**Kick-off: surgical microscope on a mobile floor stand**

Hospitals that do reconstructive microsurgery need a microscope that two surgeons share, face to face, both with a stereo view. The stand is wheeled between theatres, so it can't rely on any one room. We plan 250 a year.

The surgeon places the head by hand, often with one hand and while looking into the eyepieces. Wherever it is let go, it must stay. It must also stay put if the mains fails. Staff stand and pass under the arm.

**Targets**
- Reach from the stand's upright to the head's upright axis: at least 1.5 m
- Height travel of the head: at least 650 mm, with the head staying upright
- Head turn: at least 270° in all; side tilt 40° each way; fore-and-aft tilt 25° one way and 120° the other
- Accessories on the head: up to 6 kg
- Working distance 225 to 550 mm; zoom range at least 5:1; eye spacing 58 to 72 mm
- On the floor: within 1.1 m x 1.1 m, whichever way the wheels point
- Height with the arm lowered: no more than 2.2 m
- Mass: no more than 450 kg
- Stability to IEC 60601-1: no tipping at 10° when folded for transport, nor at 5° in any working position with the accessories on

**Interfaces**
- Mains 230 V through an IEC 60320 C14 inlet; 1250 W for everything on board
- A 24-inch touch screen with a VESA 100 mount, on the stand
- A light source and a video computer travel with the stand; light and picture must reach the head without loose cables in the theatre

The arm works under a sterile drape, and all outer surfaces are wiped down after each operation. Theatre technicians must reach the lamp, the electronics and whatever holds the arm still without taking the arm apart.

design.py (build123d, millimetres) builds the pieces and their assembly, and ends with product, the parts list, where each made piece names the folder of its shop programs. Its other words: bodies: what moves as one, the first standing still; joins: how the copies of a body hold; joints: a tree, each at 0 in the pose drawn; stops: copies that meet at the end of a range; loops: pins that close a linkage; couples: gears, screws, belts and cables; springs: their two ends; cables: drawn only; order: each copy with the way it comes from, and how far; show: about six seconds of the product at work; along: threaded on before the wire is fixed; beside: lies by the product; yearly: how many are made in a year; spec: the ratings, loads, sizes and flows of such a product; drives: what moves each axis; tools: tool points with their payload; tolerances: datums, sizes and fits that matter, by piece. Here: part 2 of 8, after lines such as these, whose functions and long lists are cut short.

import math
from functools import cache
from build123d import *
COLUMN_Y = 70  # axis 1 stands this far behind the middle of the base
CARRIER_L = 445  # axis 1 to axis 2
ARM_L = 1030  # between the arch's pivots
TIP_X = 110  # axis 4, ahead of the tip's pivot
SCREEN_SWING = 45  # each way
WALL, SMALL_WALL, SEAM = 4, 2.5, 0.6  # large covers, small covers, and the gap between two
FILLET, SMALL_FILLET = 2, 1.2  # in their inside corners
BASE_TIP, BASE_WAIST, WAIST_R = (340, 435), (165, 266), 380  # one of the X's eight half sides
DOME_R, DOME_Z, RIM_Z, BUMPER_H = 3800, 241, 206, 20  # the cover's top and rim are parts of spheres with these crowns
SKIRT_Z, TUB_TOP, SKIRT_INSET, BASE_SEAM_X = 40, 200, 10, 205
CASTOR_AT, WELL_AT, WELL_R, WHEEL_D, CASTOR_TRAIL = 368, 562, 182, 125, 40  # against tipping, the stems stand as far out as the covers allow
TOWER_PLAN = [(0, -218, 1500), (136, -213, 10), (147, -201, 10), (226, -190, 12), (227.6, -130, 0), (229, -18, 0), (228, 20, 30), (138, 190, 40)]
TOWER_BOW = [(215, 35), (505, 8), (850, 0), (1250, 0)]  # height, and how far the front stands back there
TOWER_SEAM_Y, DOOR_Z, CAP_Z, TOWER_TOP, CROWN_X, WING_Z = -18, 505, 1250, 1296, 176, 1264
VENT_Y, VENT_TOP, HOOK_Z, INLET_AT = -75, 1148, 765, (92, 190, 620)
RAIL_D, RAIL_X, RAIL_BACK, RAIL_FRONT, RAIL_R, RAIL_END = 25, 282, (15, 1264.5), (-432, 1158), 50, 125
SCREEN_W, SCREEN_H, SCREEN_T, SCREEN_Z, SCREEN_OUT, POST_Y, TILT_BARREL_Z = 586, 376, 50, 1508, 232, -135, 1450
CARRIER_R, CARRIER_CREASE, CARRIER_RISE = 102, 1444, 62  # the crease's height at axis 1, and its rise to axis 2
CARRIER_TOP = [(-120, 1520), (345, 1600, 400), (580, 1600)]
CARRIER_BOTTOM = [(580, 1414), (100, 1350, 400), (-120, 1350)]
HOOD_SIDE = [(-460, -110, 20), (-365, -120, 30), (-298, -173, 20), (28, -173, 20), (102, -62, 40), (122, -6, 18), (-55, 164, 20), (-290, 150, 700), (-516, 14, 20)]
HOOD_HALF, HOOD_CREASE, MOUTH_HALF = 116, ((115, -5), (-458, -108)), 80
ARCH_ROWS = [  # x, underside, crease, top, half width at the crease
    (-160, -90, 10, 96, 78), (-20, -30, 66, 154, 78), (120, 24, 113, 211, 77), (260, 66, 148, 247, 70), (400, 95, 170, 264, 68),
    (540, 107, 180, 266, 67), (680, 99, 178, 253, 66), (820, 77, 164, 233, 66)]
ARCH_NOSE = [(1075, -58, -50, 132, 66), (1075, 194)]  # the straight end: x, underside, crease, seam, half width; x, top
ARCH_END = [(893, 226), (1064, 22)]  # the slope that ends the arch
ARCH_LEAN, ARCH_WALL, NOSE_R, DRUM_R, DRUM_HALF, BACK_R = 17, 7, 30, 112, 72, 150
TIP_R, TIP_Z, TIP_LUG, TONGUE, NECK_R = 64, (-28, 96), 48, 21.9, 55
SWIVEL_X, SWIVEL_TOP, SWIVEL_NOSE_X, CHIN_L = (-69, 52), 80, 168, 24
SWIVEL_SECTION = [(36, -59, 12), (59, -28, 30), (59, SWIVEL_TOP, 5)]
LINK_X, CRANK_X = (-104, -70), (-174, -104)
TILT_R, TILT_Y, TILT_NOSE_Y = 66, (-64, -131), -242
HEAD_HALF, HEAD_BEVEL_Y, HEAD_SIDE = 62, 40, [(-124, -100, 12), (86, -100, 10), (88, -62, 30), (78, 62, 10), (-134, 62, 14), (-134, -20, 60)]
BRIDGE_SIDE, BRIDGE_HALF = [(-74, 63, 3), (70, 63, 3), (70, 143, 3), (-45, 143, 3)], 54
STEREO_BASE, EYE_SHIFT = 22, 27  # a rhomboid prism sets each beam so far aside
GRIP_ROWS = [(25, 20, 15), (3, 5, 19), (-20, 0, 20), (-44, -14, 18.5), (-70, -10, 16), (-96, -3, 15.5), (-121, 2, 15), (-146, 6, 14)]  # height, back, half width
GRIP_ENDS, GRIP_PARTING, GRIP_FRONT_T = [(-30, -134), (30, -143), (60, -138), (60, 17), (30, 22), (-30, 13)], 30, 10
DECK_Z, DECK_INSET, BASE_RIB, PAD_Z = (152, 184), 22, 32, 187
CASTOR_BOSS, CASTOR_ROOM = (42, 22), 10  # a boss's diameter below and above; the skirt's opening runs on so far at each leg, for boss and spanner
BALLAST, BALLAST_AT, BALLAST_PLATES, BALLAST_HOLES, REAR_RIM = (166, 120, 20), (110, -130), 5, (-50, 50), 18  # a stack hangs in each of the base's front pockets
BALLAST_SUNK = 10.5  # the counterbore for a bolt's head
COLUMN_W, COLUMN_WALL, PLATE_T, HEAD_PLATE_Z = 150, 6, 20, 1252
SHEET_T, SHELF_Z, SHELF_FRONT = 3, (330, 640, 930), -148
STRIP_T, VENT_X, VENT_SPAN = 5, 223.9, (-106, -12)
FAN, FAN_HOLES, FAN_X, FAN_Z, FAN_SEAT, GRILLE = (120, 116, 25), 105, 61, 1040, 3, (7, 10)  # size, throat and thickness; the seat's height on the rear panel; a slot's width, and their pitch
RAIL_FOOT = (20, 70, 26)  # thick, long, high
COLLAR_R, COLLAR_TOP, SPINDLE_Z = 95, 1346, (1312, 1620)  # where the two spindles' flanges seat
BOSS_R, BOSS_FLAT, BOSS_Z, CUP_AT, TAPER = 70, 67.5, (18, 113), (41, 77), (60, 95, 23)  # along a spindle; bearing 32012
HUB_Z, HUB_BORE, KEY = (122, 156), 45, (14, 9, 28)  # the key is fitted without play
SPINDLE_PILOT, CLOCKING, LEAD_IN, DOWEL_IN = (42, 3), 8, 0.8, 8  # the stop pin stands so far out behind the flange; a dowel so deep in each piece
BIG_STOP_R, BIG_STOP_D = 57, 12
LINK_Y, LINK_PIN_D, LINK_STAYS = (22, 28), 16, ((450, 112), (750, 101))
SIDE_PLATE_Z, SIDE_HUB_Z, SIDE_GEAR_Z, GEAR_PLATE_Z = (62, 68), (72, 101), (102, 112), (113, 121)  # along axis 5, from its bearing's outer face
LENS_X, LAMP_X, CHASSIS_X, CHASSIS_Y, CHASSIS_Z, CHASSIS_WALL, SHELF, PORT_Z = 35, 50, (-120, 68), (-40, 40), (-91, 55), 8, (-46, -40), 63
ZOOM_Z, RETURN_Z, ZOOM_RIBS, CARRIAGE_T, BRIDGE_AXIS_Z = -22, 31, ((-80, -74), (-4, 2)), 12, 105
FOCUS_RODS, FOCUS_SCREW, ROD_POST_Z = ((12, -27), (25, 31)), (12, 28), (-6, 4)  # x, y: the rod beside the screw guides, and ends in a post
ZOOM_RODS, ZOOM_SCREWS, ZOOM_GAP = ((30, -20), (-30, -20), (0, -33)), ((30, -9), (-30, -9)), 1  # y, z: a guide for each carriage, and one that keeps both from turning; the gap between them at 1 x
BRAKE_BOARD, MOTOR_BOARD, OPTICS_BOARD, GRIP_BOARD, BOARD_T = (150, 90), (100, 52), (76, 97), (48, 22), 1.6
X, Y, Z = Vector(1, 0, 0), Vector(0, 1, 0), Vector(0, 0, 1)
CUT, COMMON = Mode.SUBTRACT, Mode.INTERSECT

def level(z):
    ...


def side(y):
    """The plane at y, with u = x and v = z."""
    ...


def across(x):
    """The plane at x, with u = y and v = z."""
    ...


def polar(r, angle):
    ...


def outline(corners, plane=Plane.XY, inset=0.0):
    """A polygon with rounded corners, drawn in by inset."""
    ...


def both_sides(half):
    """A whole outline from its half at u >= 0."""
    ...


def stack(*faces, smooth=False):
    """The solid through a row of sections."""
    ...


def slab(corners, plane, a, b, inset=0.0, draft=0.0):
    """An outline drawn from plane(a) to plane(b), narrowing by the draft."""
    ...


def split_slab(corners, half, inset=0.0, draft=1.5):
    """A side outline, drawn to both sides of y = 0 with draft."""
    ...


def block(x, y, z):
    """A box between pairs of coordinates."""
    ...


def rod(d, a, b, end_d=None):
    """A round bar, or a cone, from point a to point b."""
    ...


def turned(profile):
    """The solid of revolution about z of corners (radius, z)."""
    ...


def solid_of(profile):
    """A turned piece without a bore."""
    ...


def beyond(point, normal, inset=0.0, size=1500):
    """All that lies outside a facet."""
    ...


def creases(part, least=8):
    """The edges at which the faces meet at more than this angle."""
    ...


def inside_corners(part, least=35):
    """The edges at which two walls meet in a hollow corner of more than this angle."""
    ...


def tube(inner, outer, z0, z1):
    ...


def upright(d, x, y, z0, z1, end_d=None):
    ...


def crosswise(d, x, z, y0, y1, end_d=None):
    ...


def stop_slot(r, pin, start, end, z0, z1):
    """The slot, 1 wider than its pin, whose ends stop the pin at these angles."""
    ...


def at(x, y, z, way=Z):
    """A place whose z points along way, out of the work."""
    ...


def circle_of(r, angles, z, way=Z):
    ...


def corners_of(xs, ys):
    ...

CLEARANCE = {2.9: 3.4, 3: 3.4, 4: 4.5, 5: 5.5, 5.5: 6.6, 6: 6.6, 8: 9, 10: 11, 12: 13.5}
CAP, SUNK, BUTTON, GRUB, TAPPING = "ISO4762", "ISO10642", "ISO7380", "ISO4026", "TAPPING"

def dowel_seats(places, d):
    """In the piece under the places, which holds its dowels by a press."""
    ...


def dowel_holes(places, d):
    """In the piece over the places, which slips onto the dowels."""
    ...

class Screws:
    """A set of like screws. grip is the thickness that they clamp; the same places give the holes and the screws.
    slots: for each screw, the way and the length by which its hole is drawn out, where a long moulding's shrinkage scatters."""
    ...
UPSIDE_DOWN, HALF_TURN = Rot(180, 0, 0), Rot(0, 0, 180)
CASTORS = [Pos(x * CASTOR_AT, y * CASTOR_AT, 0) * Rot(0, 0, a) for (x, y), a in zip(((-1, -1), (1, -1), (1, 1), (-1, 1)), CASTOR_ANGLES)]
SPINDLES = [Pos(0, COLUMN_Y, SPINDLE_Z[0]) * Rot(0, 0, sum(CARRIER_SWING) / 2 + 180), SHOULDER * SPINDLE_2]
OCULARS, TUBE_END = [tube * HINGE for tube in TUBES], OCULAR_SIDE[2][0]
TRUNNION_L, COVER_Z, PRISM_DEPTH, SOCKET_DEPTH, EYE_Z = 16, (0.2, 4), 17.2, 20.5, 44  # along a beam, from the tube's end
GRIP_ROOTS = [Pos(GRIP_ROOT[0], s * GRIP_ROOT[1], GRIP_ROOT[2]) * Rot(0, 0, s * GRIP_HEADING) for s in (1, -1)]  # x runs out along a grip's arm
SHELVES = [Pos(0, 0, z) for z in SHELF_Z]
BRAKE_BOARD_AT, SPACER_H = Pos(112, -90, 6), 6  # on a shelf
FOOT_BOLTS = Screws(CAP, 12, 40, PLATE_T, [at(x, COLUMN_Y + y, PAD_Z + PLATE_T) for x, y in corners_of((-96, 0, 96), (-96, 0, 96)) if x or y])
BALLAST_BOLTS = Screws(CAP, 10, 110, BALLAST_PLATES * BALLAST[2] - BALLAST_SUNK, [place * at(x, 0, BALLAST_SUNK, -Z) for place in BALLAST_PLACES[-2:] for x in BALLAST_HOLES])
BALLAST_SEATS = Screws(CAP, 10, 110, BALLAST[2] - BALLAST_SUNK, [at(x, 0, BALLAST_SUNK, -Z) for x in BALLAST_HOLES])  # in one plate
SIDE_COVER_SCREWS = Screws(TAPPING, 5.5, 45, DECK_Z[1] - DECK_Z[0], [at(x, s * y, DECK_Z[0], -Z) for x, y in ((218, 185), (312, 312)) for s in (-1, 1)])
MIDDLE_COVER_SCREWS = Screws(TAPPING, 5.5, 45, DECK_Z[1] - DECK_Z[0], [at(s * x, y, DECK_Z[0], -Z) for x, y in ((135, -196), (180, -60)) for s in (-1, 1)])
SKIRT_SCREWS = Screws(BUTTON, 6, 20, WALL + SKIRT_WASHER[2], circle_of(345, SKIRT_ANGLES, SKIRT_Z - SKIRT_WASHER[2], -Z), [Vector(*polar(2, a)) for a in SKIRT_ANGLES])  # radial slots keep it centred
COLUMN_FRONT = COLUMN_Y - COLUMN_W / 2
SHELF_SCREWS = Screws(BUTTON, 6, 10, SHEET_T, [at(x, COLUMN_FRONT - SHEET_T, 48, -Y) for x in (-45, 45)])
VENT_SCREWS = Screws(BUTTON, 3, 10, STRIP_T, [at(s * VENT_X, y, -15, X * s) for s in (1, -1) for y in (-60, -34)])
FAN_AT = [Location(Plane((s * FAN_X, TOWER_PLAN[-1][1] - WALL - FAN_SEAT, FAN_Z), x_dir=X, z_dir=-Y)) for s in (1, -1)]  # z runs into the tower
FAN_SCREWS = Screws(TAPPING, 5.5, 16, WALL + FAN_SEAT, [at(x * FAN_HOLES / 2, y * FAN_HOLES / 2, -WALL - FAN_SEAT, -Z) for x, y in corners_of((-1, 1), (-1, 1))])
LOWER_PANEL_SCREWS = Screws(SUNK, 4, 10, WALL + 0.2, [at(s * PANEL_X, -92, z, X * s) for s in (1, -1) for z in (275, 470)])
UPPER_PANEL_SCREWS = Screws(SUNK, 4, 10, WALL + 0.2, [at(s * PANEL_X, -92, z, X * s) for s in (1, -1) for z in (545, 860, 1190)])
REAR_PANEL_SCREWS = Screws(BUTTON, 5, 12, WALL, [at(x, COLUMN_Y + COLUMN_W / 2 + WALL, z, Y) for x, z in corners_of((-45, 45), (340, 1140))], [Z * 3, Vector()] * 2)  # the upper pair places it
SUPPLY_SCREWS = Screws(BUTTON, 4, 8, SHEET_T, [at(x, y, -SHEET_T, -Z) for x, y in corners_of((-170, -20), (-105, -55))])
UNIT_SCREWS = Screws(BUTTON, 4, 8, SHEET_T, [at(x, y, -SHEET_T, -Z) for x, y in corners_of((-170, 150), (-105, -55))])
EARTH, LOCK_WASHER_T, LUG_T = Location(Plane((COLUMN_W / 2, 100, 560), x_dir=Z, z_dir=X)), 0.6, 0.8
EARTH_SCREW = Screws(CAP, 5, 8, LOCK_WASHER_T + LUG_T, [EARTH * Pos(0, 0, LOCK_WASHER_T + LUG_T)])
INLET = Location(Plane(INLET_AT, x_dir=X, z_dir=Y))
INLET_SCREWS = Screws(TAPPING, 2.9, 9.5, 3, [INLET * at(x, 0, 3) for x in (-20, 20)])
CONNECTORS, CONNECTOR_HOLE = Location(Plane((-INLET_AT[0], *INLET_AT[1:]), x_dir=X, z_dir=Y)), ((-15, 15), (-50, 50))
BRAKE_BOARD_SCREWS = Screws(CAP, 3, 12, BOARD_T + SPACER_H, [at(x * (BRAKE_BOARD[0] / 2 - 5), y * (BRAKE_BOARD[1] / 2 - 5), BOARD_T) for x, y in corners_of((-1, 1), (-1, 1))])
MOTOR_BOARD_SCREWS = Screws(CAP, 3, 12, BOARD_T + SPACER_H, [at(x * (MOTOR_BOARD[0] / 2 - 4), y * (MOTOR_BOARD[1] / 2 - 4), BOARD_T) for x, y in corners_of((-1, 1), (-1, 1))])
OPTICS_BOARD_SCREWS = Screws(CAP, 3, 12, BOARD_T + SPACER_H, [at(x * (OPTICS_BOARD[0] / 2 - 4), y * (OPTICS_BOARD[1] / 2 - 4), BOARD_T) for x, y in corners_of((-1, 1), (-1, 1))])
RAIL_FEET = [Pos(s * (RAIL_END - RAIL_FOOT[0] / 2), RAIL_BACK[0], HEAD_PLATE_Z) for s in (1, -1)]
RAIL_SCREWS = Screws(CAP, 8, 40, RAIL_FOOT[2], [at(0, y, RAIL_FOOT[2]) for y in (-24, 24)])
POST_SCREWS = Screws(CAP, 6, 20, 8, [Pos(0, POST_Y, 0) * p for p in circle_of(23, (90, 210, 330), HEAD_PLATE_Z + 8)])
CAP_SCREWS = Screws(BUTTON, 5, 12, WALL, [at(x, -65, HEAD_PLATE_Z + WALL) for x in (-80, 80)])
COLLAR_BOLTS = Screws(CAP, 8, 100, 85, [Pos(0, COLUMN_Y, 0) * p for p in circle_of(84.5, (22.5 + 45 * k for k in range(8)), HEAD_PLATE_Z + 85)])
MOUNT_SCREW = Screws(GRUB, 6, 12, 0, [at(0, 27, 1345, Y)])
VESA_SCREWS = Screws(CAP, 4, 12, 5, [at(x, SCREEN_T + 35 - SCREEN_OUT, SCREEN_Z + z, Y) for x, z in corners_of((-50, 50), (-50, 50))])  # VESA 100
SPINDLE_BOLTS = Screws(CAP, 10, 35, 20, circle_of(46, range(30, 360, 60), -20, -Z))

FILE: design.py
ILLUMINATOR_SCREWS = Screws(CAP, 3, 10, 3, [at(CHASSIS_X[1] + 3, y, sum(SHELF) / 2, X) for y in (-18, 18)])  # from the front
LENS_MOTOR_GRUBS = Screws(GRUB, 3, 6, 0, [at(FOCUS_SCREW[0], FOCUS_SCREW[1] + 12, SHELF[0] + 3, Y), at(ZOOM_RIBS[0][1] - 3, ZOOM_SCREWS[0][0] + 12, ZOOM_SCREWS[0][1], Y)])
FAR_MOTOR_GRUB = Screws(GRUB, 3, 12, 0, [at(ZOOM_RIBS[0][1] - 3, ZOOM_SCREWS[1][0] - 18, ZOOM_SCREWS[1][1], -Y)])
CAMERA_SCREWS = Screws(SUNK, 3, 12, 6, [at(-52, y, CHASSIS_Z[1]) for y in (-24, 24)])
BRIDGE_SCREWS = Screws(CAP, 4, 16, 6, [at(x, y, PORT_Z + 6) for x, y in corners_of((-26, 50), (-26, 26))])
BRIDGE_LID_SCREWS = Screws(SUNK, 3, 10, 3, [at(x, BRIDGE_HALF, z, Y) for x, z in ((-63, 70), (63, 70), (63, 136), (-41, 136))])
PORT_RING_SCREWS = Screws(SUNK, 3, 16, 10, [at(10, *polar(27, a), X) for a in (30, 150, 270)])
PORT_GRUB = Screws(GRUB, 4, 12, 0, [at(5, 0, 32)])  # its tip stands in a hole in the tube's spigot
PRISM_HOUSING_SCREWS = Screws(GRUB, 4, 20, 0, [at(TUBE_END - 11, 0, -14, -Z)])  # it stands between the two trunnions, in the grooves of both
PRISM_COVER_SCREWS = Screws(SUNK, 3, 10, COVER_Z[1] - COVER_Z[0], [at(EYE_SHIFT, y, COVER_Z[0], -Z) for y in (-15, 15)])
EYEPIECE_GRUB = Screws(GRUB, 3, 6, 0, [at(EYE_SHIFT + 20.5, 0, EYE_Z - 7, X)])  # its tip stands in the barrel's groove
STUB_GRUB_X = -6
STUB_GRUBS = Screws(GRUB, 6, 12, 0, [root * at(STUB_GRUB_X, -s * 18, 0, Y * -s) for root, s in zip(GRIP_ROOTS, (1, -1))])  # each stands in a dimple of its stub
STALK_GRUBS = Screws(GRUB, 5, 10, 0, [at(8, 0, s * 14, Z * s) for s in (1, -1)])  # their tips stand in the stalk's cross hole
GRIP_BOARD_SCREWS = Screws(TAPPING, 2.9, 9.5, BOARD_T, [at(s * (GRIP_BOARD[0] / 2 - 4), 0, BOARD_T) for s in (1, -1)])
GRIP_SCREWS = Screws(TAPPING, 2.9, 13, SMALL_WALL, [at(GRIP_PARTING - 8, 0, -124, -X)])
STALK_PLATE_X, STALK_LEVER = (18, 21), 19
STALK_SCREW = Screws(TAPPING, 2.9, 16, SMALL_WALL + 3, [at(STALK_PLATE_X[0] - SMALL_WALL, 0, -STALK_LEVER, -X)])  # through the grip and the stalk's plate
STAY_SCREWS = Screws(BUTTON, 6, 16, LINK_Y[1] - LINK_Y[0], [at(x, s * LINK_Y[1], z, Y * s) for s in (1, -1) for x, z in LINK_STAYS])
COLLAR_DOWELS = [Pos(0, COLUMN_Y, 0) * p for p in circle_of(84.5, (0, 135), HEAD_PLATE_Z)]
STEM_DOWELS = circle_of(41, (180, 270), SWIVEL_TOP)
LINK_DOWELS = [at(CRANK_X[1], y, z, -X) for y, z in ((-105, 8), (-110, -34))]
TILT_DOWELS = [at(CRANK_X[1], y, z, -X) for y, z in ((-99, -346), (-99, -380))]
SHAFT_DOWELS = circle_of(12.5, (90, 270), 3)  # they take the brakes' torque from the shaft into the link
SIDE_PLATE_DOWELS, GEAR_PLATE_DOWELS = ([at(x, s * y, z) for s in (1, -1)] for x, y, z in ((52.5, 36, SIDE_PLATE_Z[0]), (65, 39, GEAR_PLATE_Z[0])))
BRIDGE_DOWELS = [at(x, y, PORT_Z) for x, y in ((-12, -26), (16, 26))]


# ---------------------------------------------------------------- the skin: each limb's outer body; t draws it in
def base_plan(fuller=0, tip_r=18, longer=0):
    half_side = [(-BASE_TIP[0] - longer, -BASE_TIP[1] - longer, tip_r), (-BASE_WAIST[0], -BASE_WAIST[1] - fuller, WAIST_R)]
    one_side = half_side + [(-u, v, r) for u, v, r in reversed(half_side)]
    return [(u * c - v * s, u * s + v * c, r) for c, s in ((1, 0), (0, 1), (-1, 0), (0, -1)) for u, v, r in one_side]


def dome(crown):
    """All below the sphere with that crown."""
    rim = 700
    with BuildPart() as body:
        with BuildSketch(Plane.XZ):
            with BuildLine():
                edge = crown - DOME_R + math.sqrt(DOME_R**2 - rim**2)
                Polyline((0, crown), (0, 0), (rim, 0), (rim, edge))
                RadiusArc((rim, edge), (0, crown), -DOME_R)
            make_face()
        revolve(axis=Axis.Z)
    return body.part


@cache
def base_skin(t=0.0):
    with BuildPart() as body:
        add(slab(base_plan(14, 36), level, 150, 250, inset=t * 1.1 - 3, draft=22))
        add(dome(DOME_Z - t), mode=COMMON)
        fillet(body.faces().sort_by(SortBy.AREA, reverse=True).filter_by(lambda f: f.center().Z > 200)[0].outer_wire().edges(), 12 - t)
    return body.part


def castor_wells(t):
    return [upright(2 * (WELL_R + t), *polar(WELL_AT, a), 30, 210, 2 * (WELL_R - 9.5 + t)) for a in range(45, 360, 90)]


@cache
def bumper(t):
    return slab(base_plan(), level, 215, 135, inset=t - 3, draft=1.5) - dome(RIM_Z - BUMPER_H + t)


def tub_section(z, t):
    return outline(base_plan(0, 40), level(z), SKIRT_INSET + t + (TUB_TOP - z) * math.tan(math.radians(4)))


def skirt_skin(t=0.0):
    with BuildPart() as body:
        add(bumper(t))
        with BuildPart():
            add(stack(tub_section(TUB_TOP, t), tub_section(SKIRT_Z + t, t)))
            add(castor_wells(t), mode=CUT)
    return body.part


def skirt_room():
    """The inside, rounded where its walls meet."""
    floor = SKIRT_Z + WALL
    with BuildPart() as room:
        add(bumper(WALL))
        fillet(room.faces().filter_by(GeomType.SPHERE).edges(), FILLET)
        with BuildPart() as tub:
            add(stack(*[tub_section(z, WALL) for z in (TUB_TOP, (TUB_TOP + floor) / 2, floor)], smooth=True))
            add(castor_wells(WALL), mode=CUT)
            fillet([e for e in creases(tub.part, 35) if (e @ 0.5).Z < TUB_TOP - 1], FILLET)
    return room.part


def tower_section(z, back, t):
    return outline(both_sides([(x, y + back * (y < -140), r) for x, y, r in TOWER_PLAN]), level(z), t)


@cache
def tower_skin(t=0.0):
    return stack(*[tower_section(z + 5 * t * ((z == CAP_Z) - (z < DOME_Z)), back, t) for z, back in TOWER_BOW], smooth=True)


@cache
def cap_skin(t=0.0):
    with BuildPart() as body:
        add(slab(both_sides(TOWER_PLAN), level, CAP_Z + SEAM - t, TOWER_TOP - t, inset=t, draft=3))
        for s in (-1, 1):  # the wings fall toward the front, beside the crown
            ledge = [(-260, WING_Z - 16 - t), (-20, WING_Z + 40 - t), (-20, 1320), (-260, 1320)]
            add(slab(ledge, across, s * (CROWN_X - t), s * 260) - beyond((s * (CROWN_X - t + 6), 0, WING_Z), (-s, 0, -0.15)), mode=CUT)
    return body.part


@cache
def carrier_skin(upper, t=0.0):
    """The upper or the lower half, each drawn from beyond the crease with its own draft."""
    plan = [(-CARRIER_R, -CARRIER_R, CARRIER_R), (CARRIER_L + CARRIER_R, -CARRIER_R, CARRIER_R), (CARRIER_L + CARRIER_R, CARRIER_R, CARRIER_R), (-CARRIER_R, CARRIER_R, CARRIER_R)]
    way, lean = (1, 0.025) if upper else (-1, 0.1)
    rise = CARRIER_RISE / CARRIER_L
    slope = lambda h: Plane(origin=(0, 0, CARRIER_CREASE + h), x_dir=(1, 0, rise), z_dir=(-rise, 0, 1))
    with BuildPart() as body:
        add(stack(*[outline([(u * math.hypot(1, rise), v, r) for u, v, r in plan], slope(way * h), t + lean * h) for h in (-10, 130)]))
        add(slab(CARRIER_TOP + CARRIER_BOTTOM, side, -150, 150, inset=t), mode=COMMON)
        fillet([e for e in creases(body.part, 30) if way * slope(0).to_local_coords(e @ 0.5).Z > 30], 9 - t)
    return body.part


@cache
def hood_skin(t=0.0):
    """The half at +y. Drawn in, it runs out past the middle."""
    (x0, z0), (x1, z1) = HOOD_CREASE
    ahead = Vector(x0 - x1, 0, z0 - z1).normalized()
    up = ahead.cross(Y)
    along = lambda d: Plane(origin=Vector(x0, 0, z0) + ahead * d, x_dir=Y, z_dir=ahead)
    flanks = [(-50, -260), (HOOD_HALF - 23, -260), (HOOD_HALF, 0, 30), (HOOD_HALF - 29, 260), (-50, 260)]
    with BuildPart() as body:
        add(slab(HOOD_SIDE, side, -t, 130, t, draft=3))
        add(slab(flanks, along, -700, 80, t), mode=COMMON)
        fillet([e for e in creases(body.part, 30) if (e @ 0.5).Y > 80], 7 - t)
        add(beyond((x0 - 85, HOOD_HALF, z0 - 15), Y + up * 0.11 + Vector(0.14, 0, 0.1), t), mode=CUT)
    return body.part


def trough_section(x, bottom, crease, seam, half, t):
    lean = min(ARCH_LEAN, (crease - bottom) * 0.8)
    corners = [(0, bottom, 0), (half - lean, bottom + 1.5, 5), (half, crease, 0), (half, seam + 6 * t, 0)]
    return outline(both_sides(corners), across(x), t)


def roof_section(x, seam, top, half, t):
    corners = [(half + 4, seam - 24, 0), (half - ARCH_LEAN, top - 3, 9), (0, top, 0)]
    return outline(both_sides(corners), across(x), t)


@cache
def trough_skin(t=0.0):
    """The arch below its seam. Drawn in, it runs out above the seam."""
    rows = [trough_section(x, low, crease, crease + 5, half, t) for x, low, crease, top, half in ARCH_ROWS]
    return stack(*rows, smooth=True) + stack(rows[-1], trough_section(*ARCH_NOSE[0], t))


@cache
def roof_skin(t=0.0):
    rows = [roof_section(x, crease + 5, top, half, t) for x, low, crease, top, half in ARCH_ROWS]
    (x, low, crease, seam, half), (_, top) = ARCH_NOSE
    return stack(*rows, smooth=True) + stack(rows[-1], roof_section(x, seam, top, half, t))


def arch_ends(t=0.0):
    """What the arch lies within, seen from the side: round about the tip's pivot, and sloping above it."""
    (x0, z0), (x1, z1) = ARCH_END
    run = (x1 - x0) / (z1 - z0)
    corners = [(-BACK_R, -150), (ARM_L - 30, -150), (ARM_L - 30, -NOSE_R), (x1 + (-NOSE_R - z1) * run, -NOSE_R, NOSE_R), (x0 + 100 * run, z0 + 100), (-BACK_R, z0 + 100)]
    return split_slab(corners, 90, t)


@cache
def roof_body(t=0.0):
    """The arch's top, which ends behind in a round that slides under the hood."""
    with BuildPart() as body:
        add(roof_skin(t))
        add(arch_ends(t), mode=COMMON)
        with BuildPart(mode=CUT):
            add(slab([(0, 0), polar(300, 113), (-300, 300), (-300, 0)], side, -100, 100))
            add(crosswise(2 * (BACK_R - 3 - t), 0, 0, -100, 100), mode=CUT)
    return body.part


def tip_plan():
    half = [(-38, TIP_LUG, 14), (TIP_X - 43, TIP_LUG, 12), (TIP_X - 23, TIP_R, 56), (TIP_X + TIP_R, TIP_R, TIP_R - 0.5)]
    return half + [(u, -v, r) for u, v, r in reversed(half)]


@cache
def tip_cap_skin(t=0.0):
    with BuildPart() as body:
        add(slab(tip_plan(), level, TIP_Z[1] - t, TIP_Z[1] + 16 - t, inset=2 + 0.6 * t, draft=24))
        fillet(body.faces().sort_by(Axis.Z)[-1].edges(), 3.5 - t)
    return body.part


@cache
def swivel_nose_skin(t=0.0):
    x0 = SWIVEL_X[1]
    root, end = [(-52, -20, 6), (44, -20, 6), (44, SWIVEL_TOP - 0.4, 6), (-52, SWIVEL_TOP - 0.4, 6)], [(-45, -7, 7), (35, -7, 7), (35, 77, 7), (-45, 77, 7)]
    chin = [(u * 0.62, -12 + (v + 12) * 0.9, 7) for u, v, r in both_sides(SWIVEL_SECTION)]
    with BuildPart() as body:
        add(stack(outline(root, across(x0 - t), t), outline(end, across(SWIVEL_NOSE_X - t), t)))
        fillet(body.faces().sort_by(Axis.X)[-1].edges(), 4 - t)
        add(stack(outline(both_sides(SWIVEL_SECTION), across(x0 - t), 0.2 + 1.2 * t - 2 * bool(t)), outline(chin, across(x0 + CHIN_L - t), t)))
    return body.part


@cache
def tilt_nose_skin(t=0.0):
    root, end = [(-128, -43, 8), (-30, -43, 8), (-30, 43, 8), (-128, 43, 8)], [(-120, -39, 9), (-31.5, -39, 9), (-31.5, 39, 9), (-120, 39, 9)]
    with BuildPart() as body:
        add(stack(outline(root, side(TILT_Y[1] + t), t), outline(end, side(TILT_NOSE_Y + t), t)))
        fillet(body.faces().sort_by(Axis.Y)[0].edges(), 5 - t)
    return body.part


@cache
def head_skin(t=0.0):
    """The half at +y: the front and the lower edge are bevelled toward the flank. Drawn in, it runs out past the middle."""
    flank = [(u - 26 if u > 0 else u + 5, v + 15 if v < -90 else v - 4 * (v > 0), r) for u, v, r in HEAD_SIDE]
    with BuildPart() as body:
        add(stack(outline(HEAD_SIDE, side(-t), t), outline(HEAD_SIDE, side(HEAD_BEVEL_Y - t / 2), t + 1), outline(flank, side(HEAD_HALF - t), t / 2)))
        fillet(body.faces().sort_by(Axis.Y)[-1].edges(), 4 - t)
    return body.part


@cache
def grip_whole(t=0.0):
    """The grip before it is parted: widest at the parting, and swelling out behind under the fingers."""
    sections = []
    for z, back, half in GRIP_ROWS:
        corners = [(GRIP_PARTING + GRIP_FRONT_T, half - 0.8, 4), (GRIP_PARTING, half, 0), (back, half - 0.07 * (GRIP_PARTING - back), 0.68 * half)]
        sections.append(outline(corners + [(u, -v, r) for u, v, r in reversed(corners)], level(z), t))
    return stack(*sections, smooth=True) & slab(GRIP_ENDS, side, -30, 30, t)


def grip_skin(t=0.0):
    return grip_whole(t) & block((-40, GRIP_PARTING), (-30, 30), (-160, 40))


def grip_front_skin(t=0.0):
    return grip_whole(t) & block((GRIP_PARTING, 60), (-30, 30), (-160, 40))
# ---------------------------------------------------------------- base
def turned_twice(screws):
    return [screws, screws.seen_from(HALF_TURN)]


@cache
def base_casting():
    """A thick deck on a rim and two ribs. The arm works behind the tower, so the rim is lighter there."""
    floor = SKIRT_Z + WALL
    within = [(x, y + (BASE_RIB - REAR_RIM) * (y == BASE_WAIST[1]), r) for x, y, r in base_plan(0, 60)]
    with BuildPart() as base:
        add(slab(base_plan(0, 40), level, DECK_Z[0], floor, inset=DECK_INSET, draft=4))
        add(castor_wells(8), mode=CUT)
        with BuildPart(mode=CUT) as pockets:
            add(slab(within, level, floor, DECK_Z[0], inset=DECK_INSET + 8 + BASE_RIB - 6, draft=1.5))
            add([upright(2 * (WELL_R + 48), *polar(WELL_AT, a), 30, 210, 2 * (WELL_R + 54)) for a in range(45, 360, 90)], mode=CUT)
            rib = [(-BASE_RIB / 2 + 3, 30), (BASE_RIB / 2 - 3, 30), (BASE_RIB / 2 + 1, 160), (-BASE_RIB / 2 - 1, 160)]
            add([slab(rib, side, -400, 400), slab(rib, across, -400, 400)], mode=CUT)
            fillet([e for e in creases(pockets.part, 30) if (e @ 0.5).Z > floor + 1], 5)
        add(slab(base_plan(0, 40), level, *DECK_Z, inset=DECK_INSET, draft=6))
        add([castor * upright(CASTOR_BOSS[0], 0, 0, *DECK_Z, CASTOR_BOSS[1]) for castor in CASTORS])
        add(slab([(x, COLUMN_Y + y, 20) for x, y in ((-118, -118), (118, -118), (118, 116), (-118, 116))], level, DECK_Z[1], PAD_Z, draft=10))
    return base.part


def make_base():
    with BuildPart() as base:
        add(base_casting())
        add(FOOT_BOLTS.taps() + SKIRT_SCREWS.taps() + BALLAST_BOLTS.taps(DECK_Z[1] - DECK_Z[0]), mode=CUT)
        add([castor * upright(16, 0, 0, *DECK_Z) for castor in CASTORS], mode=CUT)  # M16 for the castors' stems
        add([hole for screws in turned_twice(SIDE_COVER_SCREWS) + turned_twice(MIDDLE_COVER_SCREWS) for hole in screws.holes()], mode=CUT)
    return base.part


def make_counterweight():
    """With the loaded arm right out behind, the base alone would tip at under 5 degrees."""
    with BuildPart() as plate:
        with BuildSketch():
            RectangleRounded(*BALLAST[:2], 10)
        extrude(amount=BALLAST[2])
        add(BALLAST_SEATS.holes(BALLAST_SUNK), mode=CUT)
    return plate.part


def skirt_opening():
    """Where the base's legs pass through the skirt."""
    return slab(base_plan(0, 30, CASTOR_ROOM), level, 142, 220, inset=19.5, draft=-1)


def make_skirt():
    with BuildPart() as skirt:
        add(skirt_skin())
        add(dome(RIM_Z - SEAM), mode=COMMON)
        add(skirt_room(), mode=CUT)
        add([skirt_opening(), *SKIRT_SCREWS.holes()], mode=CUT)
        fillet([e for e in inside_corners(skirt.part) if (e @ 0.5).Z > 150], FILLET)  # under the bumper
    return skirt.part


SIDE_COVER_PLAN = [(BASE_SEAM_X, -500), (500, -500), (500, 500), (BASE_SEAM_X, 500)]
MIDDLE_COVER_PLAN = both_sides([(BASE_SEAM_X - SEAM, -500), (BASE_SEAM_X - SEAM, -SEAM / 2), (120, -SEAM / 2), (120, -150, 20)])


def base_cover(plan, screws):
    with BuildPart() as cover:
        add(base_skin())
        add([base_skin(WALL), dome(RIM_Z)], mode=CUT)
        add([place * upright(11, 0, 0, -screws.grip, -100, 12.3) & dome(DOME_Z - WALL / 2) for place in screws.places])  # bosses
        add(slab(plan, level, 150, 250, inset=-0.4, draft=0.6), mode=COMMON)
        add([place * upright(4.7, 0, 0, -screws.grip, -100, 3.4) & dome(DOME_Z - WALL + 1) for place in screws.places], mode=CUT)  # cored to the wall
    return cover.part


def make_base_side_cover():
    return base_cover(SIDE_COVER_PLAN, SIDE_COVER_SCREWS)


def make_base_middle_cover():
    return base_cover(MIDDLE_COVER_PLAN, MIDDLE_COVER_SCREWS)


WHEEL_Y, AXLE_Z = (18, 42), WHEEL_D / 2


def make_castor_stem():
    with BuildPart() as stem:
        add(turned([(0, 105), (10, 105), (10, DECK_Z[0] - 8), (8, DECK_Z[0] - 8), (8, DECK_Z[0] + 26), (0, DECK_Z[0] + 26)]))
        with BuildSketch(level(DECK_Z[0])):
            RegularPolygon(16, 6, major_radius=False)
        extrude(amount=-8)
    return stem.part


def make_castor_hood():
    with BuildPart() as hood:
        add(turned([(0, 58), (26, 58, 18), (26, DECK_Z[0] - 8, 3), (10.05, DECK_Z[0] - 8), (10.05, 104), (0, 104)]))
        add([crosswise(WHEEL_D + 3, CASTOR_TRAIL, AXLE_Z, s * (WHEEL_Y[0] - 0.5), s * 50) for s in (1, -1)], mode=CUT)
        add(crosswise(WHEEL_D - 6, CASTOR_TRAIL, AXLE_Z, 0.5 - WHEEL_Y[0], WHEEL_Y[0] - 0.5))
        add([crosswise(12.1, CASTOR_TRAIL, AXLE_Z, -20, 20), upright(20.1, 0, 0, 104, 150)], mode=CUT)
    return hood.part


def make_castor_wheels():
    """Both wheels on their axle, about z."""
    y0, y1 = WHEEL_Y
    half = [(6, y0), (AXLE_Z, y0, 5), (AXLE_Z, y1, 7), (52, y1), (52, y1 - 3), (0, y1 - 3)]
    with BuildPart() as wheels:
        add(turned([(c[0], -c[1], *c[2:]) for c in reversed(half)] + half))
    return wheels.part


def make_castor_cap():
    with BuildPart() as cap:
        add(turned([(0, WHEEL_Y[1] - 3), (52, WHEEL_Y[1] - 3), (52, WHEEL_Y[1] + 1, 2), (0, WHEEL_Y[1] + 3)]))
    return cap.part


def make_castor_pedal():
    with BuildPart() as pedal:  # locks wheel and swivel of the rear castors
        add(slab([(CASTOR_TRAIL + 50, 58), (106, 56, 8), (113, 46, 2), (117, 50, 2), (110, 66, 10), (CASTOR_TRAIL + 50, 72)], side, -16, 16))
        add(crosswise(WHEEL_D - 6, CASTOR_TRAIL, AXLE_Z, -20, 20), mode=CUT)
    return pedal.part


# ---------------------------------------------------------------- tower
COLUMN_Z = (PAD_Z + PLATE_T, HEAD_PLATE_Z - PLATE_T)
CABLE_HOLES_Z, SCREEN_CABLE_Y = (420, 1120), POST_Y + 52
COLUMN_WAY, SHELF_WAY, CAP_WAY = (22.4, 25, COLUMN_WALL), (20, 24, SHEET_T), (7, 12, WALL)  # a grommet's bore, its hole, and the wall
FOOT_PLAN = [(x, COLUMN_Y + y, 16) for x, y in ((-114, -114), (114, -114), (114, 112), (-114, 112))]
HEAD_PLATE_PLAN = both_sides([(40, -172, 20), (180, -5, 15), (180, 38, 15), (90, 170, 20)])
HEAD_PLATE_TAPS = [*[RAIL_SCREWS.seen_from(foot) for foot in RAIL_FEET], POST_SCREWS, CAP_SCREWS, COLLAR_BOLTS]

def make_column_tube():
    with BuildPart() as column:
        with BuildSketch(level(COLUMN_Z[0])), Locations((0, COLUMN_Y)):
            RectangleRounded(COLUMN_W, COLUMN_W, 2 * COLUMN_WALL)
            RectangleRounded(COLUMN_W - 2 * COLUMN_WALL, COLUMN_W - 2 * COLUMN_WALL, COLUMN_WALL, mode=CUT)
        extrude(amount=COLUMN_Z[1] - COLUMN_Z[0])
        add([crosswise(COLUMN_WAY[1], 0, z, COLUMN_FRONT - 1, COLUMN_FRONT + 10) for z in CABLE_HOLES_Z], mode=CUT)
        for screws in [SHELF_SCREWS.seen_from(shelf) for shelf in SHELVES] + [REAR_PANEL_SCREWS, EARTH_SCREW]:
            add(screws.taps(COLUMN_WALL), mode=CUT)
    return column.part


def make_column_foot():
    with BuildPart() as foot:
        add(slab(FOOT_PLAN, level, PAD_Z, COLUMN_Z[0]))
        add([upright(60, 0, COLUMN_Y, PAD_Z, COLUMN_Z[0]), *FOOT_BOLTS.holes()], mode=CUT)
    return foot.part


def make_column_head():
    with BuildPart() as plate:
        add(slab(HEAD_PLATE_PLAN, level, COLUMN_Z[1], HEAD_PLATE_Z))
        add([upright(60, 0, COLUMN_Y, COLUMN_Z[1], HEAD_PLATE_Z), upright(24, 0, SCREEN_CABLE_Y, COLUMN_Z[1], HEAD_PLATE_Z)], mode=CUT)
        for screws in HEAD_PLATE_TAPS:
            add(screws.taps(PLATE_T), mode=CUT)
        add(dowel_seats(COLLAR_DOWELS, 8), mode=CUT)
    return plate.part


SHELF_HALF, SHELF_TAB_Y, SHELF_DROP, SHELF_BACK_H, SHELF_CABLE_WAY = VENT_X - STRIP_T, (-72, -22), 26, 58, (184, -28)


def make_shelf():
    """Its top is z = 0. The back is folded up against the column, and a tab down at each end."""
    t, x = SHEET_T, SHELF_HALF
    with BuildPart() as shelf:
        add(slab([(SHELF_FRONT, -t), (COLUMN_FRONT, -t, 2 * t), (COLUMN_FRONT, SHELF_BACK_H), (COLUMN_FRONT - t, SHELF_BACK_H), (COLUMN_FRONT - t, 0, t), (SHELF_FRONT, 0)], across, 8 - x, x - 8))
        for s in (1, -1):
            tab = [(x - 8, 0), (x, 0, 2 * t), (x, -SHELF_DROP), (x - t, -SHELF_DROP), (x - t, -t, t), (x - 8, -t)]
            add(slab([(s * c[0], *c[1:]) for c in tab], side, *SHELF_TAB_Y))
        add(SHELF_SCREWS.holes() + SUPPLY_SCREWS.holes() + UNIT_SCREWS.holes()[2:], mode=CUT)
        add(VENT_SCREWS.taps(t) + BRAKE_BOARD_SCREWS.seen_from(BRAKE_BOARD_AT).taps(t), mode=CUT)
        add(upright(SHELF_WAY[1], *SHELF_CABLE_WAY, -t, 0), mode=CUT)
    return shelf.part


VENT_Z = (244, 1230)
VENT_SLOTS = [z for z in range(262, VENT_TOP - 10, 14) if all(abs(z - shelf + 15) > 16 for shelf in SHELF_Z) and abs(z - HOOK_Z) > 16]


def make_vent_strip():
    """The right one; the left one is the same strip, moved across."""
    with BuildPart() as strip:
        with BuildSketch(across(VENT_X - STRIP_T)):
            with Locations((sum(VENT_SPAN) / 2, sum(VENT_Z) / 2)):
                RectangleRounded(VENT_SPAN[1] - VENT_SPAN[0], VENT_Z[1] - VENT_Z[0], 4)
            for z in VENT_SLOTS:
                with Locations((-47, z)):
                    SlotOverall(42, 5, mode=CUT)
        extrude(amount=STRIP_T)
        add([hole for shelf in SHELVES for hole in VENT_SCREWS.seen_from(shelf).holes()[:2]], mode=CUT)
        add(LOWER_PANEL_SCREWS.taps(STRIP_T)[:2] + UPPER_PANEL_SCREWS.taps(STRIP_T)[:3], mode=CUT)
        add(rod(HOOK_D + 0.5, (VENT_X - STRIP_T, -34, HOOK_Z), (VENT_X + 1, -34, HOOK_Z)), mode=CUT)
    return strip.part


def panel_side(z0, z1, notch):
    """What a front panel keeps of the tower, seen from the side; the step at the upper one's notch leans for draft."""
    back = [(VENT_Y, z0 - 1), (VENT_Y, z1 + 1)] if not notch else [(VENT_Y, z0), (VENT_Y, notch - 8), (TOWER_SEAM_Y - SEAM, notch), (TOWER_SEAM_Y - SEAM, z1)]
    return slab([(-260, z0), *[(y, min(max(z, z0), z1)) for y, z in back], (-260, z1)], across, -260, 260)


LOWER_PANEL, UPPER_PANEL = (DOME_Z - 30, DOOR_Z - SEAM, 0), (DOOR_Z + SEAM, CAP_Z, VENT_TOP)


def tower_panel(keep, holes=()):
    with BuildPart() as panel:
        add(tower_skin())
        add(keep, mode=COMMON)
        add(tower_skin(WALL), mode=CUT)
        add([dome(DOME_Z + SEAM), *holes], mode=CUT)
    return panel.part


def make_lower_panel():
    return tower_panel(panel_side(*LOWER_PANEL), LOWER_PANEL_SCREWS.holes())


def make_upper_panel():
    return tower_panel(panel_side(*UPPER_PANEL), UPPER_PANEL_SCREWS.holes())


def with_wells(skin, room, screws, height):
    """A cover: its skin less its room, with a well down to each screw's seat."""
    with BuildPart() as cover:
        add(skin)
        add(room.cut(*screws.wells(height)), mode=CUT)
        add(screws.wells(height, screws.grip), mode=CUT)
        add(screws.holes(), mode=CUT)
    return cover.part


def fan_collar():
    """It leads a fan's air to its grille, and is rounded into the wall."""
    inner, outer, foot, r = FAN[1] / 2, FAN[0] / 2 + 0.5, -FAN_SEAT - 0.1, FILLET
    return turned([(inner - r, foot - 1), (outer + r, foot - 1), (outer + r, foot), (outer, foot, r), (outer, 0), (inner, 0), (inner, foot, r), (inner - r, foot)])


def fan_openings():
    """The slots of both grilles and the holes of the fans' screws; they narrow outward, for draft."""
    (width, pitch), r, out = GRILLE, FAN[1] / 2 - 0.5, -WALL - FAN_SEAT - 0.5
    rows = [(pitch * k, math.sqrt(r**2 - (abs(pitch * k) + width / 2) ** 2)) for k in range(-5, 6)]
    slots = [slab([(x * half, y + v * width / 2, 2) for x, v in ((-1, -1), (1, -1), (1, 1), (-1, 1))], level, 1.5 - FAN_SEAT, out, draft=1) for y, half in rows]
    holes = [upright(CLEARANCE[FAN_SCREWS.m] + 0.2, place.position.X, place.position.Y, 0.5, out, CLEARANCE[FAN_SCREWS.m]) for place in FAN_SCREWS.places]
    return [fan * opening for fan in FAN_AT for opening in slots + holes]


def make_rear_panel():
    with BuildPart() as panel:
        add(with_wells(tower_skin() & block((-260, 260), (TOWER_SEAM_Y, 260), (200, CAP_Z)), tower_skin(WALL), REAR_PANEL_SCREWS, 60))
        add(dome(DOME_Z + SEAM), mode=CUT)
        add([place * upright(7, 0, 0, -3 - WALL, -12.5, 6.6) for place in INLET_SCREWS.places])  # bosses
        add([place * upright(12, 0, 0, 1 - WALL, -FAN_SCREWS.grip, 11.6) for fan in FAN_AT for place in FAN_SCREWS.seen_from(fan).places])
        fillet(inside_corners(panel.part), FILLET)
        add([fan * fan_collar() for fan in FAN_AT])
        add(fan_openings(), mode=CUT)
        add([INLET * block((-13.75, 13.75), (-23.75, 23.75), (-WALL - 1, 1)), CONNECTORS * block(*CONNECTOR_HOLE, (-WALL - 1, 1)), *INLET_SCREWS.pilots()], mode=CUT)
    return panel.part


def rail_notches():
    y, z = RAIL_BACK
    return slab([(y - 15, CAP_Z - 5), (y + 15, CAP_Z - 5), (y + 13.5, z + 14, 13), (y - 13.5, z + 14, 13)], across, -260, 260)


def make_tower_cap():
    with BuildPart() as cap:
        add(with_wells(cap_skin(), cap_skin(WALL), CAP_SCREWS, 60))
        add([upright(d, 0, y, CAP_Z + 30, TOWER_TOP + 1) for d, y in ((2 * COLLAR_R + 2, COLUMN_Y), (32, POST_Y), (CAP_WAY[1], SCREEN_CABLE_Y))], mode=CUT)
        add(rail_notches(), mode=CUT)
        fillet(inside_corners(cap.part), FILLET)
    return cap.part


RAIL_PATH = [(-RAIL_END, *RAIL_BACK), (-RAIL_X, *RAIL_BACK), (-RAIL_X, *RAIL_FRONT), (RAIL_X, *RAIL_FRONT), (RAIL_X, *RAIL_BACK), (RAIL_END, *RAIL_BACK)]
RAIL_WALL = 2.5
HOOK_D, HOOK_R, HOOK_THREAD = 10, 20, 28
HOOK_PATH = [(17 - VENT_X, -34, HOOK_Z), (-VENT_X - 125, -34, HOOK_Z), (-VENT_X - 125, -34, HOOK_Z + 40)]


def bent(path, radius, d, wall=0):
    with BuildPart() as bar:
        with BuildLine() as line:
            FilletPolyline(*path, radius=radius)
        with BuildSketch(Plane(origin=path[0], z_dir=Vector(path[1]) - Vector(path[0]))):
            Circle(d / 2)
            if wall:
                Circle(d / 2 - wall, mode=CUT)
        sweep(path=line.line)
    return bar.part


def make_rail():
    return bent(RAIL_PATH, RAIL_R, RAIL_D, RAIL_WALL)


def make_rail_foot():
    """Welded to an end of the rail, so that a weight on its front can't roll the tube"""
    t, length, high = RAIL_FOOT
    with BuildPart() as foot:
        add(slab([(-length / 2, 0, 1), (length / 2, 0, 1), (length / 2, high, 3), (-length / 2, high, 3)], across, -t / 2, t / 2))
        add(RAIL_SCREWS.holes(), mode=CUT)
    return foot.part


def make_cable_hook():
    return bent(HOOK_PATH, HOOK_R, HOOK_D)


def make_grommet(bore, d, wall):
    """It snaps into a hole of d in a wall that lies under z = 0."""
    r, under = d / 2, -wall - 0.05
    with BuildPart() as grommet:
        add(turned([(bore / 2, under - 2), (r - 0.3, under - 2), (r + 0.4, under), (r - 0.02, under), (r - 0.02, 0), (r + 2, 0), (r + 2, 1.5, 1), (bore / 2, 1.5)]))
    return grommet.part


def make_nut():
    with BuildPart() as nut:  # ISO 4032 M10
        with BuildSketch():
            RegularPolygon(8, 6, major_radius=False)
            Circle(HOOK_D / 2, mode=CUT)
        extrude(amount=8.4)
    return nut.part


def rack_unit(x, height, screws):
    """A cased unit on a shelf, with its vents and the tapped holes in its underside."""
    with BuildPart() as unit:
        add(slab([(x[0], -138, 4), (x[1], -138, 4), (x[1], -22, 4), (x[0], -22, 4)], level, 0, height))
        add([block((u, u + 5), (-139, -136), (0.25 * height, 0.75 * height)) for u in range(int(x[0]) + 20, int(x[1]) - 20, 24)], mode=CUT)
        add([place * upright(4, 0, 0, -SHEET_T, -SHEET_T - 6) for place in screws.places], mode=CUT)
    return unit.part


def make_power_supply():
    return rack_unit((-202.5, 12.5), 41, SUPPLY_SCREWS)


def make_computer():
    return rack_unit((-185, 165), 220, UNIT_SCREWS)


def make_light_source():
    return rack_unit((-185, 165), 150, UNIT_SCREWS)


def make_fan_frame():
    size, throat, thickness = FAN
    with BuildPart() as frame:
        with BuildSketch():
            RectangleRounded(size, size, 6)
            Circle(throat / 2, mode=CUT)
        extrude(amount=thickness)
        add([upright(42, 0, 0, 0, 4), block((-59, 59), (-2, 2), (0, 3)), block((-2, 2), (-59, 59), (0, 3))])
        add(FAN_SCREWS.pilots(), mode=CUT)
    return frame.part


def make_fan_rotor():
    with BuildPart() as rotor:
        add(upright(42, 0, 0, 4, 23))
        add([Rot(0, 0, 360 / 7 * k) * Pos(0, 0, 14) * Rot(40, 0, 0) * block((17, 55), (-12, 12), (-0.7, 0.7)) for k in range(7)])
    return rotor.part


def make_mains_inlet():
    with BuildPart() as inlet:  # IEC 60320 C14, with fuse and switch
        add([block((-25, 25), (-26, 26), (0, 3)), block((-13.5, 13.5), (-23.5, 23.5), (-26, 0)), block((-10, 10), (-21, -8), (3, 7))])
        add([block((-12, 12), (2, 20), (-12, 3)), block((-3, 3), (20, 21), (-8, -3.8)), *INLET_SCREWS.seen_from(INLET.inverse()).holes()], mode=CUT)
    return inlet.part


def make_connector_panel():
    """HDMI, two USB, network, and the 6 mm equipotential pin of DIN 42801. It snaps into the rear panel"""
    x, y = CONNECTOR_HOLE[0][1] - 0.1, CONNECTOR_HOLE[1][1] - 0.1
    with BuildPart() as panel:
        add([block((-x - 3, x + 3), (-y - 3, y + 3), (0, 2)), block((-x, x), (-y, y), (-26, 0)), upright(6, 0, 38, 2, 17)])
        add([slab([(s * x, -WALL - 0.05), (s * (x + 0.7), -WALL - 0.05), (s * x, -WALL - 5)], side, -10, 10) for s in (1, -1)])
        add([block((-w / 2, w / 2), (v - h / 2, v + h / 2), (-9, 2)) for v, w, h in ((-38, 14, 4.6), (-22, 12.5, 5.1), (-8, 12.5, 5.1), (12, 11.8, 11))], mode=CUT)
    return panel.part


def make_mains_plug():
    with BuildPart() as plug:  # IEC 60320 C13
        add([block((-11.8, 11.8), (2.2, 19.8), (-12, 3)), slab([(-14, 0, 3), (14, 0, 3), (14, 22, 3), (-14, 22, 3)], level, 3, 28, draft=6), upright(14, 0, 11, 28, 48, 10)])
        with BuildSketch(Plane.YZ):  # the nose of its lock catches in the inlet's notch
            Polygon((19.8, -7.5), (20.6, -4), (19.8, -4), align=None)
        extrude(amount=2.5, both=True)
    return plug.part


def make_earth_lug():
    with BuildPart() as lug:
        add([tube(5.3, 10, 0, LUG_T), block((4, 12), (-2, 2), (0, LUG_T)), rod(4, (9, 0, 2), (18, 0, 2))])
    return lug.part


def board(size, screws):
    with BuildPart() as plate:
        with BuildSketch():
            RectangleRounded(*size, 2)
            with Locations(*[(place.position.X, place.position.Y) for place in screws.places]):
                Circle(1.6, mode=CUT)
        extrude(amount=BOARD_T)
    return plate.part


def make_brake_board():
    return board(BRAKE_BOARD, BRAKE_BOARD_SCREWS)


def make_motor_board():
    return board(MOTOR_BOARD, MOTOR_BOARD_SCREWS)


def make_optics_board():
    return board(OPTICS_BOARD, OPTICS_BOARD_SCREWS)


def make_grip_board():
    return board(GRIP_BOARD, GRIP_BOARD_SCREWS)


def make_ring(inner, outer, height):
    """Any bought part that is a plain ring: spacers, bushes, bearing rings, circlips, lenses."""
    with BuildPart() as ring:
        add(tube(inner, outer, 0, height) if inner else upright(outer, 0, 0, 0, height))
    return ring.part


# ---------------------------------------------------------------- screen
POST_D, POST_TOP, MOUNT_Z, MOUNT_STOP = 30, 1372, 1326, Pos(0, 19, 1378)
POST_PROFILE = [(30, HEAD_PLATE_Z), (30, HEAD_PLATE_Z + 8), (POST_D / 2, HEAD_PLATE_Z + 8), (POST_D / 2, POST_TOP - 1), (POST_D / 2 - 1, POST_TOP)]


def make_screen_post():
    with BuildPart() as post:
        add(solid_of(POST_PROFILE))
        add(POST_SCREWS.seen_from(Pos(0, -POST_Y, 0)).holes(), mode=CUT)
    return post.part


def make_mount_socket():
    with BuildPart() as socket:
        add(turned([(15.05, MOUNT_Z), (26, MOUNT_Z, 2), (26, 1385), (12, 1385), (12, 1405), (0, 1405), (0, POST_TOP), (15.05, POST_TOP)]))
        add(MOUNT_SCREW.taps(13), mode=CUT)
        add(MOUNT_STOP * upright(5, 0, 0, 0, 10), mode=CUT)
    return socket.part


def make_mount_knuckle():
    with BuildPart() as knuckle:
        add(turned([(12.05, 1385), (26, 1385), (24, 1412, 2), (0, 1412), (0, 1405.5), (12.05, 1405.5)]))
        add([block((-14, 14), (-18, 18), (1410, TILT_BARREL_Z)), rod(60, (-14, 0, TILT_BARREL_Z), (14, 0, TILT_BARREL_Z)), rod(16, (-32, 0, TILT_BARREL_Z), (32, 0, TILT_BARREL_Z))])
        add(stop_slot(MOUNT_STOP.position.Y, 5, 90 - SCREEN_SWING, 90 + SCREEN_SWING, 1385, 1395), mode=CUT)
    return knuckle.part


def make_mount_bracket():
    back, z = SCREEN_T + 30 - SCREEN_OUT, TILT_BARREL_Z
    with BuildPart() as bracket:
        add(slab([(34, z - 34, 33), (34, z + 34, 33), (-90, z + 34, 30), (back + 5, z + 90, 0), (back + 5, z - 6, 0), (-60, z - 34, 60)], across, -34, 34))
        add([block((-14.1, 14.1), (-44, 40), (z - 40, z + 40)), rod(16.1, (-32.1, 0, z), (32.1, 0, z))], mode=CUT)
        add(slab([(x, SCREEN_Z + v, 8) for x, v in ((-60, -66), (60, -66), (60, 60), (-60, 60))], side, back, back + 5))
        add(VESA_SCREWS.holes() + [rod(8, (s * 31, -70, z + 6), (s * 34, -70, z + 6)) for s in (1, -1)], mode=CUT)
    return bracket.part


def screen_outline(less, r):
    w, h = SCREEN_W / 2 - less, SCREEN_H / 2 - less
    return [(-w, SCREEN_Z - h, r), (w, SCREEN_Z - h, r), (w, SCREEN_Z + h, r), (-w, SCREEN_Z + h, r)]


def make_screen():
    front, back = -SCREEN_OUT, SCREEN_T - SCREEN_OUT
    with BuildPart() as screen:
        add(stack(outline(screen_outline(0, 20), side(front)), outline(screen_outline(0, 20), side(back - 6)), outline(screen_outline(6, 16), side(back))))
        add(stack(outline(screen_outline(30, 20), side(back)), outline(screen_outline(90, 20), side(back + 30))))
        add(slab(screen_outline(3, 17), side, front, front + 3), mode=CUT)
        add([block((x, x + 16), (back + 4 * row + 1, back + 30), (SCREEN_Z - 150 + 8 * row, SCREEN_Z - 147 + 8 * row)) for x in range(-200, 200, 24) for row in range(5)], mode=CUT)  # vents
        add([crosswise(8, x * (SCREEN_W / 2 - 18), SCREEN_Z + z, back - 3, back) for x, z in corners_of((-1, 1), (-100, 100))], mode=CUT)  # the wells of its screws
        add([place * upright(4, 0, 0, -5, -15) for place in VESA_SCREWS.places], mode=CUT)
    return screen.part


def make_screen_glass():
    with BuildPart() as glass:
        add(slab(screen_outline(4.2, 16), side, -SCREEN_OUT, 3 - SCREEN_OUT))
    return glass.part


# ---------------------------------------------------------------- axes 1 and 2, and the carrier between them
COLLAR_PROFILE = [(20, HEAD_PLATE_Z), (COLLAR_R, HEAD_PLATE_Z), (COLLAR_R, COLLAR_TOP - 2), (COLLAR_R - 2, COLLAR_TOP), (74, COLLAR_TOP), (74, SPINDLE_Z[0]), (20, SPINDLE_Z[0])]


def make_collar():
    with BuildPart() as collar:
        add(turned(COLLAR_PROFILE))
        add(COLLAR_BOLTS.seen_from(Pos(0, -COLUMN_Y, 0)).holes(10), mode=CUT)
        add([Pos(0, -COLUMN_Y, 0) * SPINDLES[0] * cut for cut in SPINDLE_BOLTS.holes(41) + spindle_seat()], mode=CUT)
        add([Pos(0, -COLUMN_Y, 0) * cut for cut in dowel_holes(COLLAR_DOWELS, 8)], mode=CUT)
    return collar.part


SPINDLE_BORE, SPINDLE_L, NUT_Z = 25, 161, CUP_AT[1] + TAPER[2]
SPINDLE_PROFILE = [(65, 0), (65, 16), (36, 16), (36, BOSS_Z[0]), (30, BOSS_Z[0]), (30, NUT_Z - 3), (28.5, NUT_Z - 3), (28.5, NUT_Z + 1), (30, NUT_Z + 1), (30, 111), (28.5, 112.5),
                   (26, 112.5), (26, HUB_Z[0]), (22.49, HUB_Z[0]), (22.49, HUB_Z[1]), (21.25, HUB_Z[1]), (21.25, HUB_Z[1] + 1.85), (22.49, HUB_Z[1] + 1.85), (22.49, SPINDLE_L - 1), (21.5, SPINDLE_L)]
SPINDLE_MOUTH = [(SPINDLE_BORE / 2 + 3, SPINDLE_L), (SPINDLE_BORE / 2, SPINDLE_L - 5)]  # flared, for the cables that turn in it
SPINDLE_BACK = [(SPINDLE_PILOT[0] / 2 - 0.5, -SPINDLE_PILOT[1]), (SPINDLE_PILOT[0] / 2 - 0.02, 0.5 - SPINDLE_PILOT[1]), (SPINDLE_PILOT[0] / 2 - 0.02, 0)]
KEY_AT = Location(Plane((HUB_BORE / 2 - 5.5, 0, sum(HUB_Z) / 2), x_dir=Z, z_dir=X))


def make_key(size=KEY):
    width, height, length = size
    with BuildPart() as key:  # DIN 6885 A
        with BuildSketch():
            SlotOverall(length, width)
        extrude(amount=height)
    return key.part


def make_spindle():
    with BuildPart() as spindle:
        add(turned([(SPINDLE_BORE / 2, -SPINDLE_PILOT[1]), *SPINDLE_BACK, *SPINDLE_PROFILE, *SPINDLE_MOUTH]))
        add([KEY_AT * make_key(), upright(BIG_STOP_D - 0.02, BIG_STOP_R, 0, 0, 16), *SPINDLE_BOLTS.taps(16)], mode=CUT)
    return spindle.part


def make_bearing_cup():
    with BuildPart() as cup:
        add(turned([(41.5, 0), (TAPER[1] / 2, 0, 1.5), (TAPER[1] / 2, 17.5), (46, 17.5)]))
    return cup.part


def make_bearing_cone():
    with BuildPart() as cone:  # with its rollers and cage
        add(turned([(TAPER[0] / 2, 0), (35, 0), (41.8, 1.4), (45.95, 17.5), (44, 21), (38, TAPER[2]), (TAPER[0] / 2, TAPER[2], 1.5)]))
    return cone.part
